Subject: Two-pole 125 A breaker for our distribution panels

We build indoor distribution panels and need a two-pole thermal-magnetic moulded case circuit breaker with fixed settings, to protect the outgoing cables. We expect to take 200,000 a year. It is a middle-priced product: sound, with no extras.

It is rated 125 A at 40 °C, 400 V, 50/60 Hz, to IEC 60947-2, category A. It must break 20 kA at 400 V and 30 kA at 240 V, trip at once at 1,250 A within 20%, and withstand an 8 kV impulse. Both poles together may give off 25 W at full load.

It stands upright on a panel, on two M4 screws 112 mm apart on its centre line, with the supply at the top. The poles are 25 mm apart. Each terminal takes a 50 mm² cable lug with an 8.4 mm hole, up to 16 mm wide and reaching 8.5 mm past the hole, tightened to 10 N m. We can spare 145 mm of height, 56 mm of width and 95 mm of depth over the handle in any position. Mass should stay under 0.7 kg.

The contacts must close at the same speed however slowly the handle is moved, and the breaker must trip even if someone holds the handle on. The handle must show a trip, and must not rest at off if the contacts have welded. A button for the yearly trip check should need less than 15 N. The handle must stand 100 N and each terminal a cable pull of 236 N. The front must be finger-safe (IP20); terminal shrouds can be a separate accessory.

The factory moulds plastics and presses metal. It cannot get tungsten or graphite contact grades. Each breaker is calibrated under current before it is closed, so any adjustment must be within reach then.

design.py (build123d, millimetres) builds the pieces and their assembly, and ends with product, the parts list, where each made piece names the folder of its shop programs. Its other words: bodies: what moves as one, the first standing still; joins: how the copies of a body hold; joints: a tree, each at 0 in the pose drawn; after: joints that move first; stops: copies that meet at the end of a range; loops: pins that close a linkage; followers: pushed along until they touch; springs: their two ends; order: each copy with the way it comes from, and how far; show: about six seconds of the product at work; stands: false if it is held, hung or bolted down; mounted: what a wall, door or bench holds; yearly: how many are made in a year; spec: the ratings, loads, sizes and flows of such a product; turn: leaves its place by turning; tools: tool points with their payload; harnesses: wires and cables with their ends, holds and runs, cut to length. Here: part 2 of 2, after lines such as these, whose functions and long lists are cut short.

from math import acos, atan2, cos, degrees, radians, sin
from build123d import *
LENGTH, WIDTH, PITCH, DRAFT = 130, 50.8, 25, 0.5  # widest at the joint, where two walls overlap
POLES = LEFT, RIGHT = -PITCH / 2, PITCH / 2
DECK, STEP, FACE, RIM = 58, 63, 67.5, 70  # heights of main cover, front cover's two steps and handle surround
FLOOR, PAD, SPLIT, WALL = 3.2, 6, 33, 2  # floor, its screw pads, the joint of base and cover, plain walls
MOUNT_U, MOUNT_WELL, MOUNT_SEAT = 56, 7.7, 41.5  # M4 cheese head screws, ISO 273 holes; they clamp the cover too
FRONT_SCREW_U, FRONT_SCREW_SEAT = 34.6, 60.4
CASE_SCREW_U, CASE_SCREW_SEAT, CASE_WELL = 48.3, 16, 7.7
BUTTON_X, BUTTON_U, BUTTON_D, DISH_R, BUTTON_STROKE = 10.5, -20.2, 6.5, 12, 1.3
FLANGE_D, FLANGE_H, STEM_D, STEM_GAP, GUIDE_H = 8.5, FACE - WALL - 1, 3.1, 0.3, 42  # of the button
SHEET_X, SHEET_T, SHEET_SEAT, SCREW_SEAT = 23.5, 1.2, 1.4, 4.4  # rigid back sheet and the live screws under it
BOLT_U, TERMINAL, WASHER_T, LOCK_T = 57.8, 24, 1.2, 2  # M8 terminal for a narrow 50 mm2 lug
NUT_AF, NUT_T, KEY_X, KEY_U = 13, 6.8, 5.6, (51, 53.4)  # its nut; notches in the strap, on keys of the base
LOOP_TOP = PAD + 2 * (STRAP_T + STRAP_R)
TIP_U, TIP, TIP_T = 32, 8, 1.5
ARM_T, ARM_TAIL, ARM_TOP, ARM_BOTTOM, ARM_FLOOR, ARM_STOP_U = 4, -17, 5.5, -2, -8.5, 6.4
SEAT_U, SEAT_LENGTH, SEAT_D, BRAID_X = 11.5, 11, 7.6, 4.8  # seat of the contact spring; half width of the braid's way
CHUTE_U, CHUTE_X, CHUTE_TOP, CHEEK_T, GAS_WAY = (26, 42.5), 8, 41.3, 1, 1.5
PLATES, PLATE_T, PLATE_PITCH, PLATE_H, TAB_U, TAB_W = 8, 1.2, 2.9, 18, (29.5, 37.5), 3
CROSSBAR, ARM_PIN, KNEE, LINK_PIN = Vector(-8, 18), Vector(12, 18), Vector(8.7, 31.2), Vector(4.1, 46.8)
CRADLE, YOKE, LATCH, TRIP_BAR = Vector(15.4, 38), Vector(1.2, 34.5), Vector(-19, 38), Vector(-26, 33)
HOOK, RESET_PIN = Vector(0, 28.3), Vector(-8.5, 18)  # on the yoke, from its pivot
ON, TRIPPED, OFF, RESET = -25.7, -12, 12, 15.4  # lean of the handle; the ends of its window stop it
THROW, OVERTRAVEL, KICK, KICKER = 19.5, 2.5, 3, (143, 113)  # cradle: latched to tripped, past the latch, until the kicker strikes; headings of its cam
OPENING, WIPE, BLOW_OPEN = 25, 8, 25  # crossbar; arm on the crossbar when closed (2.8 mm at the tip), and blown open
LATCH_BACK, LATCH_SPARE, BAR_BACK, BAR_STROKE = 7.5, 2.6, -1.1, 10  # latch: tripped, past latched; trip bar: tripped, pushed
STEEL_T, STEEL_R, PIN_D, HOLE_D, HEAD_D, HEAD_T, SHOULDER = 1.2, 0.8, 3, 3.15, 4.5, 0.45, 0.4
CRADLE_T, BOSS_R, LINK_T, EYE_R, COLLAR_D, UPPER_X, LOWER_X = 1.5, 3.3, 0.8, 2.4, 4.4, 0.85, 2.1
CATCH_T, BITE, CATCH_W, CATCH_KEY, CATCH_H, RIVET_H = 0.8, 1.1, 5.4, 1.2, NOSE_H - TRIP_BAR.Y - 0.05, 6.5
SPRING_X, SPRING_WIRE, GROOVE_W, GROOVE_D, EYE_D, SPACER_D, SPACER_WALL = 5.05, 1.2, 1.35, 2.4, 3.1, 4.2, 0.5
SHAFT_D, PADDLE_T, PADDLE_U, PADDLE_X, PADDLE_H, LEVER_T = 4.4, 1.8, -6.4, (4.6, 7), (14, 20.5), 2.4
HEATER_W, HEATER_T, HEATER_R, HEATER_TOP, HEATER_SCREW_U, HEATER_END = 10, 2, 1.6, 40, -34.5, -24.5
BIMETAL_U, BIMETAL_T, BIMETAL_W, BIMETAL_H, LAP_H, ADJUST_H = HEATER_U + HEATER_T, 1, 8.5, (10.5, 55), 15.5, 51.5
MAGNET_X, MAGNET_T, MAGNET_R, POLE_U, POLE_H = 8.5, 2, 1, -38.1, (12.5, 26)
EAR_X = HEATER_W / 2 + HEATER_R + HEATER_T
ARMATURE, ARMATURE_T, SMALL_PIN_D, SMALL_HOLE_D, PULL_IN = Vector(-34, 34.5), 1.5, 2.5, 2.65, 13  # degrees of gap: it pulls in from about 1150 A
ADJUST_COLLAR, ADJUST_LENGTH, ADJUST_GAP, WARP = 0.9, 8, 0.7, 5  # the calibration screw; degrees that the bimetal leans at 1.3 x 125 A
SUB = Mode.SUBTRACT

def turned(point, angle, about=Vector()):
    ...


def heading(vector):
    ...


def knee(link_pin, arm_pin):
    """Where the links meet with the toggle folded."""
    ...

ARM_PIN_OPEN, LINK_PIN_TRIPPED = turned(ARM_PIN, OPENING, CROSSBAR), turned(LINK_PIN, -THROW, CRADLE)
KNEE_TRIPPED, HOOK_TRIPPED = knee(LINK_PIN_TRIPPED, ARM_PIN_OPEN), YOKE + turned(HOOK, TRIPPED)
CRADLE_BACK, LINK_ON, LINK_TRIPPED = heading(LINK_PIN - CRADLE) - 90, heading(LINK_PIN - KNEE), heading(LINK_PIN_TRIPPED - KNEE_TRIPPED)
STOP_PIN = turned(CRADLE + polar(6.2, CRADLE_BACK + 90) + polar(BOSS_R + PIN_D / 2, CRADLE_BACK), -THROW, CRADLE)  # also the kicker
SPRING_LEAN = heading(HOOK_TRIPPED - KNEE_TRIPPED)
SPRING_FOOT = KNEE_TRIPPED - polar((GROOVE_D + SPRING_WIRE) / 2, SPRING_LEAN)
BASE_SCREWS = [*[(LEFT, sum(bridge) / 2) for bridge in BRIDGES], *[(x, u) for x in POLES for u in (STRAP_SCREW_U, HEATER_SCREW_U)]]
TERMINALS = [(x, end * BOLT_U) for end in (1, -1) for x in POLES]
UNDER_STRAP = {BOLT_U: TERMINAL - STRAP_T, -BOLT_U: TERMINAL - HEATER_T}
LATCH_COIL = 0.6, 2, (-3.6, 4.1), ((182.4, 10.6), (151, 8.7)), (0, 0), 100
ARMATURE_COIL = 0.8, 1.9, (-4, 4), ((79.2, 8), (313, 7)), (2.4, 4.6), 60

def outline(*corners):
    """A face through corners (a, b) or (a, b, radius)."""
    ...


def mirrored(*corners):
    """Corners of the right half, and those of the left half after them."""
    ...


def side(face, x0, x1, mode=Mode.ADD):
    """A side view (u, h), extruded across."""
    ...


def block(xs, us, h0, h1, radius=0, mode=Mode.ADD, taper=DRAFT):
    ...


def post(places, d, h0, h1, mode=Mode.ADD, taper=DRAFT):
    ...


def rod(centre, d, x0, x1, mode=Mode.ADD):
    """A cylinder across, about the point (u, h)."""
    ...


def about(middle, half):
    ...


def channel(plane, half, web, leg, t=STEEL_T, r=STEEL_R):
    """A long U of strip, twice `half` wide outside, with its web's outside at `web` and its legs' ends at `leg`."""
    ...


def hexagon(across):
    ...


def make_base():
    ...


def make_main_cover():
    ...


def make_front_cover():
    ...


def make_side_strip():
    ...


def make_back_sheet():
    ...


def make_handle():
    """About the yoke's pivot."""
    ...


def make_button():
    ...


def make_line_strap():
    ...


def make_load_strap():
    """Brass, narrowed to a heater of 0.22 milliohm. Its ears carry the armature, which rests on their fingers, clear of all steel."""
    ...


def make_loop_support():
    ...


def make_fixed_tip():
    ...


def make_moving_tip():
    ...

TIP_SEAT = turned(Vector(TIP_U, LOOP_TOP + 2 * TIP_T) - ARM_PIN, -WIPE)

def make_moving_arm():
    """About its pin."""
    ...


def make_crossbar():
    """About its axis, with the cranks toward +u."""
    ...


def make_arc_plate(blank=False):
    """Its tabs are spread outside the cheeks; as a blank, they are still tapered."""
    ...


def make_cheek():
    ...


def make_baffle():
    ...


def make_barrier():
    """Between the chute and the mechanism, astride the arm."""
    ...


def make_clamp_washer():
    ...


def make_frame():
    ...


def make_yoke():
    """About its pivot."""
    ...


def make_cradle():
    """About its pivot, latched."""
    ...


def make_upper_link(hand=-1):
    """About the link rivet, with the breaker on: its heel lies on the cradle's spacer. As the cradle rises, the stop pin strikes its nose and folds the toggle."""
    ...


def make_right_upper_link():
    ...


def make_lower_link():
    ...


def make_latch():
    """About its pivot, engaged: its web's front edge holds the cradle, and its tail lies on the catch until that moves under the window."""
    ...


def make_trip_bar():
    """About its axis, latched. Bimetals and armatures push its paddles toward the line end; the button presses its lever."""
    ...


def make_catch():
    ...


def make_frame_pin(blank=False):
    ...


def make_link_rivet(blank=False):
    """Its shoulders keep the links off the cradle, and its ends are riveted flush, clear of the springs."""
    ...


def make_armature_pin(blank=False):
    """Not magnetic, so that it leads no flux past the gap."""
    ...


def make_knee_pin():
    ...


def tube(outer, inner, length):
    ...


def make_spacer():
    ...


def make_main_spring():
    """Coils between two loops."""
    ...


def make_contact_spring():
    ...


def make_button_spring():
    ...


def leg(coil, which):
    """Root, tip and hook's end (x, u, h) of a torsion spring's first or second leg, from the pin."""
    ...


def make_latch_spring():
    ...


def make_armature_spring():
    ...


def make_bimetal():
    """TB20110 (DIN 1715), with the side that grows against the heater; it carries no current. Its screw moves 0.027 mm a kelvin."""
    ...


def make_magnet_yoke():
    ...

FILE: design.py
def make_armature():
    """About its pivot, pulled in. Its ears rise as two hammers for the trip bar."""
    back, ears = POLE_U - ARMATURE.X, EAR_X - HEATER_T - 0.3
    (low, high), root = (h - ARMATURE.Y for h in POLE_H), back + ARMATURE_T + STEEL_R
    plate = outline(*mirrored((MAGNET_X, low, 0.8), (MAGNET_X, high, 0.8), (ears - 3, high, 0.6), (ears - 3, high + 2)))
    view = outline((root, high + 1.6), (0, high + 1.6, 1), (2.9, -1.5, 2), (2.9, 1.8, 2), (1.1, 5, 3), (1.1, 12, 1), (2.1, 13.8, 1), (0.8, 15.2, 0.8), (-1.3, 14.5, 0.8), (-1.3, 3.4, 2), (-2.9, 1.2, 2), (-2.9, -1.2, 2), (root, -2.3))
    with BuildPart() as part:
        channel(Plane.XY, ears, back, root + 1, ARMATURE_T, STEEL_R)
        block(about(0, ears), (back, 0), high + 1.6, -3.9, mode=Mode.INTERSECT, taper=0)
        extrude(Plane.XZ.offset(-back) * plate, ARMATURE_T, dir=(0, 1, 0))
        for x in (-ears, ears - ARMATURE_T):
            side(view, x, x + ARMATURE_T)
        rod((0, 0), SMALL_HOLE_D, -ears, ears, SUB)
    return part.part


# ---------------------------------------------------------------- bought parts
def screw(d, length, head_d, head_h, point=False):
    """Pan head with a cross recess."""
    with BuildPart() as part:
        post([(0, 0)], head_d, 0, head_h, taper=0)
        fillet(part.faces().sort_by(Axis.Z)[-1].edges(), head_h * 0.6)
        post([(0, 0)], d, 0, -length, taper=0)
        chamfer(part.faces().sort_by(Axis.Z)[0].edges(), d * (0.38 if point else 0.12))
        for a, b in ((1.6, 0.45), (0.45, 1.6)):
            block(about(0, a), about(0, b), head_h, head_h - 1.3, mode=SUB, taper=12)
    return part.part


def socket_screw(d, length, key, head_d=0):
    with BuildPart() as part:
        post([(0, 0)], d, 0, -length, taper=0)
        chamfer(part.faces().sort_by(Axis.Z)[0].edges(), d * 0.08)
        if head_d:
            post([(0, 0)], head_d, 0, d, taper=0)
            chamfer(part.faces().sort_by(Axis.Z)[-1].edges(), 0.7)
        with BuildSketch(part.faces().sort_by(Axis.Z)[-1]):
            RegularPolygon(key / 2, 6, major_radius=False)
        extrude(amount=-0.55 * d, mode=SUB)
    return part.part


def make_terminal_nut():
    with BuildPart() as part:
        extrude(hexagon(NUT_AF), NUT_T, dir=(0, 0, 1))
        post([(0, 0)], 8, 0, NUT_T, SUB, 0)
    return part.part


def make_dowel():
    with BuildPart() as part:
        post([(0, 0)], PIN_D, 0, 20, taper=0)
        chamfer(part.edges().filter_by(GeomType.CIRCLE), 0.3)
    return part.part


def make_rivet():
    grip = (SHAFT_D + CATCH_T) / 2
    with BuildPart() as part:
        post([(0, 0)], 2, 0, -grip, taper=0)
        post([(0, 0)], 3.5, 0, 1.2, taper=40)
        post([(0, 0)], 3.5, -grip, -grip - 1.2, taper=40)
    return part.part


# ---------------------------------------------------------------- assembly
UPRIGHT = Pos(0, 0, LENGTH / 2) * Rot(90, 0, 0)
TOWARD_LINE, ACROSS = Rot(-90, 0, 0), Rot(0, 90, 0)


def at(x, point=(0, 0), angle=0):
    point = Vector(point)
    return UPRIGHT * Pos(x, point.X, point.Y) * Rot(angle, 0, 0)


def spot(x, point, place=UPRIGHT):
    """A point (u, h) in the frame of the standing product."""
    point = Vector(point)
    return list((place * Pos(x, point.X, point.Y)).position)


if __name__ == "__main__":
    handle, bar, links = at(LEFT, YOKE, TRIPPED), at(LEFT, TRIP_BAR, BAR_BACK), at(LEFT, LINK_PIN_TRIPPED, LINK_TRIPPED - LINK_ON)
    arms = [at(x, ARM_PIN_OPEN, OPENING) for x in POLES]
    line_strap, load_strap, support, fixed_tip, moving_tip, arm = make_line_strap(), make_load_strap(), make_loop_support(), make_fixed_tip(), make_moving_tip(), make_moving_arm()
    plate, cheek, baffle, barrier, washer, contact_spring = make_arc_plate(), make_cheek(), make_baffle(), make_barrier(), make_clamp_washer(), make_contact_spring()
    bimetal, magnet, armature, armature_pin, armature_spring = make_bimetal(), make_magnet_yoke(), make_armature(), make_armature_pin(), make_armature_spring()
    pin, spacer, lower, main_spring = make_frame_pin(), make_spacer(), make_lower_link(), make_main_spring()
    bolt, lock_washer, terminal_nut, dowel = socket_screw(8, 16, 6, 13), tube(12.7, 8.1, LOCK_T), make_terminal_nut(), make_dowel()
    front_screw, case_screw, base_screw = screw(2.9, 9.5, 5.6, 2.4, True), screw(3.5, 38, 6.6, 2.9, True), screw(3, 5, 5.6, 2.4)
    adjuster = socket_screw(2.5, ADJUST_LENGTH, 1.3)
    assembly = Compound(children=[
        UPRIGHT * make_base(),  # Base-1
        UPRIGHT * make_main_cover(),  # Main cover-1
        UPRIGHT * make_front_cover(),  # Front cover-1
        UPRIGHT * make_side_strip(),  # Side strip-1
        at(0, (0, SHEET_SEAT - SHEET_T)) * make_back_sheet(),  # Back sheet-1
        handle * make_handle(),  # Handle-1
        at(BUTTON_X, (BUTTON_U, 0)) * make_button(),  # Trip button-1
        at(BUTTON_X, (BUTTON_U, DECK)) * make_button_spring(),  # Button spring-1
        *[at(0, (u, FRONT_SCREW_SEAT)) * front_screw for u in about(0, FRONT_SCREW_U)],  # Front screw
        *[at(0, (u, CASE_SCREW_SEAT), 180) * case_screw for u in about(0, CASE_SCREW_U)],  # Case screw
        *[at(x, (u, SCREW_SEAT), 180) * base_screw for x, u in BASE_SCREWS],  # Base screw
        *[at(x, (u, UNDER_STRAP[u] - NUT_T)) * terminal_nut for x, u in TERMINALS],  # Terminal nut
        *[at(x, (u, TERMINAL)) * washer for x, u in TERMINALS],  # Clamp washer
        *[at(x, (u, TERMINAL + WASHER_T)) * lock_washer for x, u in TERMINALS],  # Spring washer
        *[at(x, (u, TERMINAL + WASHER_T + LOCK_T)) * bolt for x, u in TERMINALS],  # Terminal bolt
        *[at(x) * line_strap for x in POLES],  # Line strap
        *[at(x) * support for x in POLES],  # Loop support
        *[at(x, (TIP_U, LOOP_TOP)) * fixed_tip for x in POLES],  # Fixed contact tip
        *[at(x, (0, PLATE_H + n * PLATE_PITCH)) * plate for x in POLES for n in range(PLATES)],  # Arc plate
        *[at(x + edge) * cheek for x in POLES for edge in (-CHUTE_X - CHEEK_T, CHUTE_X)],  # Chute cheek
        *[at(x) * baffle for x in POLES],  # Vent baffle
        *[at(x) * barrier for x in POLES],  # Arc barrier
        at(0, CROSSBAR, OPENING) * make_crossbar(),  # Crossbar-1
        *[place * arm for place in arms],  # Moving arm
        *[place * Pos(0, TIP_SEAT.X, TIP_SEAT.Y) * Rot(180 - WIPE, 0, 0) * moving_tip for place in arms],  # Moving contact tip
        *[place * Pos(-10, 0, 0) * ACROSS * dowel for place in arms],  # Arm pin
        *[at(x, CROSSBAR, OPENING) * Pos(0, SEAT_U, ARM_BOTTOM - SEAT_LENGTH) * contact_spring for x in POLES],  # Contact spring
        at(LEFT) * make_frame(),  # Frame-1
        handle * make_yoke(),  # Handle yoke-1
        at(LEFT, CRADLE, -THROW) * make_cradle(),  # Cradle-1
        at(LEFT, LATCH, LATCH_BACK) * make_latch(),  # Latch-1
        at(LEFT, LATCH) * make_latch_spring(),  # Latch spring-1
        *[at(LEFT, point) * pin for point in (CRADLE, STOP_PIN, LATCH, YOKE + turned(RESET_PIN, TRIPPED))],  # Frame pin
        *[at(LEFT, CRADLE) * Rot(0, way * 90, 0) * Pos(0, 0, CRADLE_T / 2 + 0.08) * spacer for way in (-1, 1)],  # Cradle spacer
        links * make_upper_link(),  # Upper link-1
        links * make_right_upper_link(),  # Right upper link-1
        *[at(x, ARM_PIN_OPEN, heading(KNEE_TRIPPED - ARM_PIN_OPEN)) * lower for x in about(LEFT, LOWER_X + LINK_T / 2)],  # Lower link
        at(LEFT, LINK_PIN_TRIPPED) * make_link_rivet(),  # Link rivet-1
        at(LEFT, KNEE_TRIPPED) * make_knee_pin(),  # Knee pin-1
        *[at(x, SPRING_FOOT, SPRING_LEAN - 90) * Rot(0, 0, 90) * main_spring for x in about(LEFT, SPRING_X)],  # Main spring
        at(0, TRIP_BAR, BAR_BACK) * make_trip_bar(),  # Trip bar-1
        bar * make_catch(),  # Catch-1
        bar * Pos(0, SHAFT_D / 2, RIVET_H) * TOWARD_LINE * make_rivet(),  # Catch rivet-1
        *[at(x) * load_strap for x in POLES],  # Load strap
        *[at(x) * bimetal for x in POLES],  # Bimetal
        *[at(x, (TRIP_BAR.X + PADDLE_U - PADDLE_T - ADJUST_GAP - ADJUST_LENGTH, ADJUST_H), 90) * adjuster for x in POLES],  # Calibration screw
        *[at(x) * magnet for x in POLES],  # Magnet yoke
        *[at(x, ARMATURE, PULL_IN) * armature for x in POLES],  # Armature
        *[at(x, ARMATURE) * armature_pin for x in POLES],  # Armature pin
        *[at(x, ARMATURE) * armature_spring for x in POLES],  # Armature spring
    ])


def copies(name, *numbers):
    return [f"{name}-{n}" for n in numbers]


def hinge(name, on, moves, x, point, **more):
    return {"name": name, "type": "hinge", "on": on, "moves": moves, "at": spot(x, point), "axis": [1, 0, 0], **more}


def put(*names, way, travel=70):
    return {"put": list(names), "from": way, "travel": travel}


def spring(name, body0, end0, body1, end1):
    return {"copy": name, "from": [body0, end0], "to": [body1, end1]}


def coil_tip(x, pin, coil, which):
    return list((at(x, pin) * Pos(leg(coil, which)[-1])).position)


def way(angle, length=1):
    """A direction in the side view, in the frame of the standing product."""
    return [0, -length * sin(radians(angle)), length * cos(radians(angle))]


FRONT, BACK, LINE_END, LOAD_END, FROM_LEFT, FROM_RIGHT = way(90), way(-90), way(0), way(180), [-1, 0, 0], [1, 0, 0]
GREY, RED, SILVER = "#77787f plastic", "#f2303f plastic", "silver"
HARD, MILD, WIRE = "case-hardening steel 16MnCr5", "steel DC01", "spring steel"
FIBRE = "vulcanised fibre", "#8c3b2a plastic"
MADE = {
    "Base": ("BMC", GREY), "Main cover": ("BMC", GREY), "Front cover": ("PC V0", GREY), "Side strip": ("PC V0", GREY),
    "Back sheet": ("PC V0", "black plastic"), "Handle": ("PA6-GF30 V0", RED), "Trip button": ("PA6 V0", RED),
    "Button spring": (WIRE, "steel"), "Clamp washer": (MILD, "zinc steel"), "Line strap": ("copper ETP", SILVER),
    "Load strap": ("brass C260", SILVER), "Loop support": ("BMC", "white plastic"), "Moving arm": ("copper ETP", SILVER),
    "Fixed contact tip": ("silver contact AgSnO2", SILVER), "Moving contact tip": ("silver contact AgNi", SILVER),
    "Arc plate": (MILD, "zinc steel"), "Chute cheek": FIBRE, "Vent baffle": FIBRE, "Arc barrier": FIBRE,
    "Crossbar": ("BMC", "black plastic"), "Contact spring": (WIRE, "steel"), "Frame": (MILD, "zinc steel"),
    "Handle yoke": (MILD, "blackened steel"), "Cradle": (HARD, "blackened steel"), "Latch": (MILD, "blackened steel"),
    "Catch": ("stainless spring steel 301", "stainless steel"), "Latch spring": (WIRE, "steel"), "Frame pin": (HARD, "blackened steel"),
    "Cradle spacer": ("mild steel S235", "blackened steel"), "Upper link": (HARD, "blackened steel"), "Lower link": (HARD, "blackened steel"),
    "Link rivet": ("cold-heading steel C10C", "zinc steel"), "Knee pin": (HARD, "blackened steel"), "Main spring": (WIRE, "steel"),
    "Trip bar": ("PBT-GF30 V0", "white plastic"), "Bimetal": ("bimetal strip steel", "steel"), "Magnet yoke": (MILD, "nickel"),
    "Armature": (MILD, "zinc steel"), "Armature pin": ("stainless steel 304", "stainless steel"), "Armature spring": (WIRE, "steel"),
    "Right upper link": (HARD, "blackened steel"),
}
PIECES = {name: {"folder": name.lower().replace(" ", "_"), "material": material, "finish": finish} for name, (material, finish) in MADE.items()}
for name in ("Frame pin", "Link rivet", "Armature pin", "Arc plate"):
    PIECES[name]["set"] = True
LATCHED = {"cradle": THROW, "latch": -LATCH_BACK}
LINK_PIN_RESET = turned(LINK_PIN, OVERTRAVEL, CRADLE)
FOLDED = heading(LINK_PIN_RESET - knee(LINK_PIN_RESET, ARM_PIN_OPEN)) - LINK_TRIPPED - THROW - OVERTRAVEL  # upper links on the cradle: at reset, and on
STRAIGHT = LINK_ON - LINK_TRIPPED - THROW
UPPER_LINKS = ["Upper link-1", "Right upper link-1"]
SIDES = ((1, LEFT, "left"), (2, RIGHT, "right"))


def pole_groups(n):
    """What is built aside for pole n."""
    plates = copies("Arc plate", *range((n - 1) * PLATES + 1, n * PLATES + 1))
    return [
        {"group": f"line contact {n}", "steps": [{"put": [f"Line strap-{n}"]}, put(f"Fixed contact tip-{n}", way=FRONT), put(f"Loop support-{n}", way=FROM_LEFT)]},
        {"group": f"arm {n}", "steps": [{"put": [f"Moving arm-{n}"]}, put(f"Moving contact tip-{n}", way=BACK)]},
        {"group": f"trip unit {n}", "steps": [
            {"put": [f"Load strap-{n}"]}, put(f"Magnet yoke-{n}", way=BACK), put(f"Bimetal-{n}", way=LINE_END), put(f"Calibration screw-{n}", way=LOAD_END),
            {"put": [f"Armature-{n}"], "path": [way(PULL_IN - 90, 3.6), way(PULL_IN, 30)]}, put(f"Armature spring-{n}", way=LINE_END), put(f"Armature pin-{n}", way=FROM_LEFT)]},
        {"group": f"chute {n}", "steps": [{"put": [f"Chute cheek-{2 * n - 1}"]}, put(*plates, way=FROM_RIGHT), put(f"Chute cheek-{2 * n}", way=FROM_RIGHT), put(f"Arc barrier-{n}", way=LOAD_END)]},
    ]


product = {
    "name": "Two-pole moulded case circuit breaker, 125 A",
    "yearly": 200000,
    "stands": False,
    "mounted": ["Base-1"],
    "spec": {
        "volts": 400, "amps": 125, "hz": 50, "ka": 20, "bil_kv": 8, "watts_lost": 20, "grams": 630,
        "ip": 20,  # of the front; the terminals are open until shrouds are fitted
        "size": [WIDTH, 84, LENGTH],
        "mates": [*[[f"{strap}-{n}", "lug M8", spot(x, (u, TERMINAL)), FRONT] for strap, u in (("Line strap", BOLT_U), ("Load strap", -BOLT_U)) for n, x, pole in SIDES], ["Base-1", f"holes {2 * MOUNT_U}"]],
        "loads": [{"joint": "handle", "newtons": 100}, {"on": "Line strap-1", "newtons": 236, "way": LINE_END, "at": spot(LEFT, (BOLT_U, TERMINAL))},
                  {"on": "Load strap-1", "newtons": 236, "way": LOAD_END, "at": spot(LEFT, (-BOLT_U, TERMINAL))}],  # IEC 60947-1: actuator, and pull on a 50 mm2 cable
        "swap": {"pull": FRONT, "grip": "Main cover-1", "release": "screws", "live": False, "tools": True},
    },
    "pieces": {
        **PIECES,
        "Front screw": {"bought": "TAPPING 2.9x9.5"},
        "Case screw": {"bought": "TAPPING 3.5x38"},
        "Base screw": {"bought": "ISO7045 M3x5"},  # with a locking patch
        "Terminal bolt": {"bought": "ISO4762 M8x16", "finish": "zinc steel"},
        "Terminal nut": {"bought": "ISO4032 M8", "finish": "zinc steel"},
        "Spring washer": {"bought": "spring lock washer DIN 7980 for M8", "material": "spring steel", "finish": "zinc steel", "grams": 1.1},
        "Arm pin": {"bought": "hardened dowel pin ISO 8734, 3 x 20", "material": "bearing steel 100Cr6", "finish": "steel", "grams": 1.1},
        "Catch rivet": {"bought": "RIVET 2x2.6"},
        "Calibration screw": {"bought": f"ISO4026 M2.5x{ADJUST_LENGTH}"},
    },
    "bodies": {
        "case": ["Base-1"],
        "handle": ["Handle-1", "Handle yoke-1", "Frame pin-4"],
        "cradle": ["Cradle-1"],
        "upper links": [*UPPER_LINKS, "Link rivet-1", "Knee pin-1"],
        "lower links": copies("Lower link", 1, 2),
        "crossbar": ["Crossbar-1", *copies("Arm pin", 1, 2)],
        "latch": ["Latch-1"],
        "trip bar": ["Trip bar-1", "Catch-1", "Catch rivet-1"],
        "button": ["Trip button-1"],
        **{f"{pole} arm": [f"Moving arm-{n}", f"Moving contact tip-{n}"] for n, x, pole in SIDES},
        **{f"{pole} armature": [f"Armature-{n}"] for n, x, pole in SIDES},
        **{f"{pole} bimetal": [f"Bimetal-{n}", f"Calibration screw-{n}"] for n, x, pole in SIDES},
    },
    "joins": [
        ["Back sheet-1", "Base-1", "glue"],  # self-adhesive
        *[[f"Calibration screw-{n}", f"Bimetal-{n}", "glue"] for n in (1, 2)],  # locking lacquer, once it is set
        *[[pin, "Frame-1", "stake"] for pin in copies("Frame pin", 1, 2, 3)],
        ["Frame pin-4", "Handle yoke-1", "stake"],
        *[["Link rivet-1", link, "stake"] for link in UPPER_LINKS],
        *[[f"Armature pin-{n}", f"Load strap-{n}", "stake"] for n in (1, 2)],
        # The tips are resistance brazed, bimetal and magnet yoke resistance welded; there is no soft solder
        *[[f"{a}-{n}", f"{b}-{n}", "solder"] for n in (1, 2) for a, b in (("Fixed contact tip", "Line strap"), ("Moving contact tip", "Moving arm"), ("Bimetal", "Load strap"), ("Magnet yoke", "Load strap"))],
        *[[f"Arc plate-{pole * PLATES + n + 1}", f"Chute cheek-{2 * pole + k}", "stake"] for pole in (0, 1) for n in range(PLATES) for k in (1, 2)],
    ],
    "joints": [
        hinge("handle", "case", "handle", LEFT, YOKE, range=[ON - TRIPPED, RESET - TRIPPED], after={"cradle": THROW + OVERTRAVEL, "crossbar": 0}),
        hinge("cradle", "case", "cradle", LEFT, CRADLE, range=[0, THROW + OVERTRAVEL], after={"crossbar": 0}),
        hinge("upper links", "cradle", "upper links", LEFT, LINK_PIN_TRIPPED, range=[FOLDED, STRAIGHT], after={**LATCHED, "cradle": THROW + OVERTRAVEL, "handle": ON - TRIPPED}, holds_by=["Upper link-1", "Cradle spacer-1"]),
        hinge("knee", "upper links", "lower links", LEFT, KNEE_TRIPPED),
        hinge("crossbar", "case", "crossbar", 0, CROSSBAR, range=[-OPENING, 0], after={**LATCHED, "handle": ON - TRIPPED}, holds_by=["Upper link-1", "Cradle spacer-1"]),
        *[hinge(f"{pole} arm", "crossbar", f"{pole} arm", x, ARM_PIN_OPEN, range=[0, BLOW_OPEN], after={**LATCHED, "handle": ON - TRIPPED, "crossbar": 5 - OPENING}) for n, x, pole in SIDES],
        hinge("latch", "case", "latch", LEFT, LATCH, range=[-LATCH_BACK - LATCH_SPARE, 0], after={"cradle": THROW + OVERTRAVEL, "crossbar": 0}),
        hinge("trip bar", "case", "trip bar", 0, TRIP_BAR, range=[-BAR_BACK - BAR_STROKE, 0]),
        *[hinge(f"{pole} armature", "case", f"{pole} armature", x, ARMATURE, range=[-PULL_IN, 0]) for n, x, pole in SIDES],
        *[hinge(f"{pole} bimetal", "case", f"{pole} bimetal", x, (BIMETAL_U, LAP_H), range=[-WARP, 0], flexes=f"Bimetal-{n}", holds_by="load") for n, x, pole in SIDES],
        {"name": "button", "type": "slide", "on": "case", "moves": "button", "at": spot(BUTTON_X, (BUTTON_U, FACE)), "axis": BACK, "range": [0, BUTTON_STROKE]},
    ],
    "loops": [{"between": ["lower links", "crossbar"], "at": spot(LEFT, ARM_PIN_OPEN), "axis": [1, 0, 0]}],
    "stops": [
        {"joint": "handle", "at": ON - TRIPPED, "between": ["Handle-1", "Front cover-1"]},
        {"joint": "handle", "at": RESET - TRIPPED, "between": ["Handle-1", "Front cover-1"]},
        {"joint": "cradle", "at": 0, "between": ["Cradle-1", "Frame pin-2"]},
        {"joint": "upper links", "at": STRAIGHT, "between": ["Upper link-1", "Cradle spacer-1"]},
        {"joint": "crossbar", "at": 0, "between": ["Arm pin-1", "Frame-1"]},
        *[{"joint": f"{pole} armature", "at": end, "between": [f"Armature-{n}", f"{stop}-{n}"]} for n, x, pole in SIDES for end, stop in ((0, "Load strap"), (-PULL_IN, "Magnet yoke"))],
        {"joint": "button", "at": BUTTON_STROKE, "between": ["Trip button-1", "Main cover-1"]},
        {"joint": "button", "at": 0, "between": ["Trip button-1", "Front cover-1"]},
    ],
    "followers": [
        {"joint": "trip bar", "between": ["Trip bar-1", "Latch-1", "Trip button-1", *copies("Armature", 1, 2), *copies("Calibration screw", 1, 2)], "toward": 1},
        *[{"joint": f"{pole} arm", "between": [f"Moving contact tip-{n}", f"Fixed contact tip-{n}"], "toward": -1} for n, x, pole in SIDES],
    ],
    "harnesses": [  # rope of fine strands, compacted at its ends and welded on the bench; it arches from the heater's foot to the crossbar's axis, so it bends and is not pushed
        {"name": f"{pole.title()} braid", "after": f"Moving contact tip-{n}",
         "ends": {"arm": {"on": f"Moving arm-{n}", "by": "weld", "at": spot(0, (ARM_TAIL, ARM_BOTTOM), at(x, ARM_PIN_OPEN, OPENING)), "out": way(145 + OPENING)},
                  "heater": {"on": f"Load strap-{n}", "by": "weld", "at": spot(x, (HEATER_END - 3, PAD + HEATER_T)), "out": way(54), "after": f"@trip unit {n}"}},
         "runs": [["arm", 23.5, "heater"]],
         "wires": [[f"L{n}", "arm.1", "heater.1", "25 mm2 bare flex copper braid", 125]]} for n, x, pole in SIDES],
    "springs": [
        *[spring(f"Main spring-{n}", "upper links", spot(x, KNEE_TRIPPED), "handle", spot(x, HOOK_TRIPPED)) for n, x in enumerate(about(LEFT, SPRING_X), 1)],
        *[spring(f"Contact spring-{n}", "crossbar", spot(0, (SEAT_U, ARM_BOTTOM - SEAT_LENGTH), at(x, CROSSBAR, OPENING)), f"{pole} arm", spot(0, (SEAT_U, ARM_BOTTOM), at(x, CROSSBAR, OPENING))) for n, x, pole in SIDES],
        spring("Button spring-1", "case", spot(BUTTON_X, (BUTTON_U, DECK)), "button", spot(BUTTON_X, (BUTTON_U, FLANGE_H))),
        spring("Latch spring-1", "latch", coil_tip(LEFT, LATCH, LATCH_COIL, 1), "trip bar", coil_tip(LEFT, LATCH, LATCH_COIL, 0)),
        *[spring(f"Armature spring-{n}", f"{pole} armature", coil_tip(x, ARMATURE, ARMATURE_COIL, 0), "case", coil_tip(x, ARMATURE, ARMATURE_COIL, 1)) for n, x, pole in SIDES],
    ],
    "order": [
        *pole_groups(1),
        *pole_groups(2),
        {"group": "toggle", "steps": [
            {"put": ["Upper link-1"]}, put("Knee pin-1", "Link rivet-1", way=FROM_RIGHT), put("Cradle-1", way=FROM_RIGHT), put("Right upper link-1", way=FROM_RIGHT),
            put("Lower link-1", way=FROM_LEFT), put("Lower link-2", way=FROM_RIGHT)]},
        {"group": "trip bar", "steps": [{"put": ["Trip bar-1"]}, put("Catch-1", way=way(180 + BAR_BACK)), put("Catch rivet-1", way=way(BAR_BACK))]},
        {"group": "yoke", "steps": [{"put": ["Handle yoke-1"]}, put("Frame pin-4", way=FROM_LEFT)]},
        {"group": "mechanism", "steps": [
            {"put": ["Frame-1"]},
            {"put": ["Crossbar-1"], "path": [way(-90, 4.5), way(-33, 3.5), way(-90, 40)], "turn": {"at": spot(0, CROSSBAR), "axis": [1, 0, 0], "angle": 90 - OPENING}},
            put(*copies("Contact spring", 1, 2), way=way(90 + OPENING)),
            put("@arm 1", "@arm 2", way=way(OPENING)),
            put("@toggle", way=FRONT),
            put(*copies("Cradle spacer", 1, 2), way=way(45)),
            put(*copies("Frame pin", 1, 2), way=FROM_LEFT),
            put("Arm pin-1", way=FROM_LEFT),
            put("Arm pin-2", way=FROM_RIGHT),
            {"put": ["@trip bar"], "path": [[1.3, 0, 0], way(180, 30)]},
            put("Latch spring-1", way=FRONT),
            put("Latch-1", way=way(100)),
            put("Frame pin-3", way=FROM_LEFT),
            put(*copies("Main spring", 1, 2), way=way(SPRING_LEAN)),  # hooked on the knee pin, then stretched and hooked into the yoke
            put("@yoke", way=way(90 + TRIPPED)),
            put("@trip unit 1", "@trip unit 2", way=LOAD_END)]},
        {"put": ["Base-1"]},
        put(*copies("Terminal nut", 1, 2, 3, 4), way=FRONT),
        put("@line contact 1", "@line contact 2", way=FRONT),
        put("@mechanism", way=FRONT),
        put(*copies("Base screw", *range(1, 7)), way=BACK),
        put(*copies("Vent baffle", 1, 2), way=FRONT),
        {"put": ["@chute 1", "@chute 2"], "from": FRONT, "travel": 70},
        put("Handle-1", way=way(90 + TRIPPED)),
        *[put(*copies(name, 1, 2, 3, 4), way=FRONT) for name in ("Clamp washer", "Spring washer", "Terminal bolt")],
        put("Main cover-1", way=FRONT),  # once the calibration screws, which stand clear of the base, are set under current and lacquered
        put(*copies("Case screw", 1, 2), way=BACK),
        put("Button spring-1", "Side strip-1", way=FRONT),
        put("Trip button-1", way=FRONT),
        put("Front cover-1", way=FRONT),
        put(*copies("Front screw", 1, 2), way=FRONT),
        put("Back sheet-1", way=BACK),
    ],
    "show": [
        *[{"move": {"handle": handle, "cradle": cradle, "crossbar": 0}, "seconds": 0.35} for handle, cradle in ((8, 7), (16, 13.5))],
        {"move": {"handle": RESET - TRIPPED, "cradle": THROW + OVERTRAVEL, "crossbar": 0}, "seconds": 0.45},
        {"move": {"latch": -LATCH_BACK}, "seconds": 0.2},
        {"move": {"handle": OFF - TRIPPED, "cradle": THROW, "crossbar": 0}, "seconds": 0.4},
        {"move": {"handle": 0}, "seconds": 0.8},
        {"move": {"handle": ON - TRIPPED, "cradle": THROW, "upper links": STRAIGHT}, "seconds": 0.3},
        {"move": {"button": BUTTON_STROKE}, "seconds": 1.6},
        {"move": {"latch": 0}, "seconds": 0.1},
        {"move": {"cradle": 0, "upper links": 0}, "seconds": 0.2},
        {"move": {"handle": 0}, "seconds": 0.2},
        {"move": {"button": 0}, "seconds": 0.5},
    ],
}
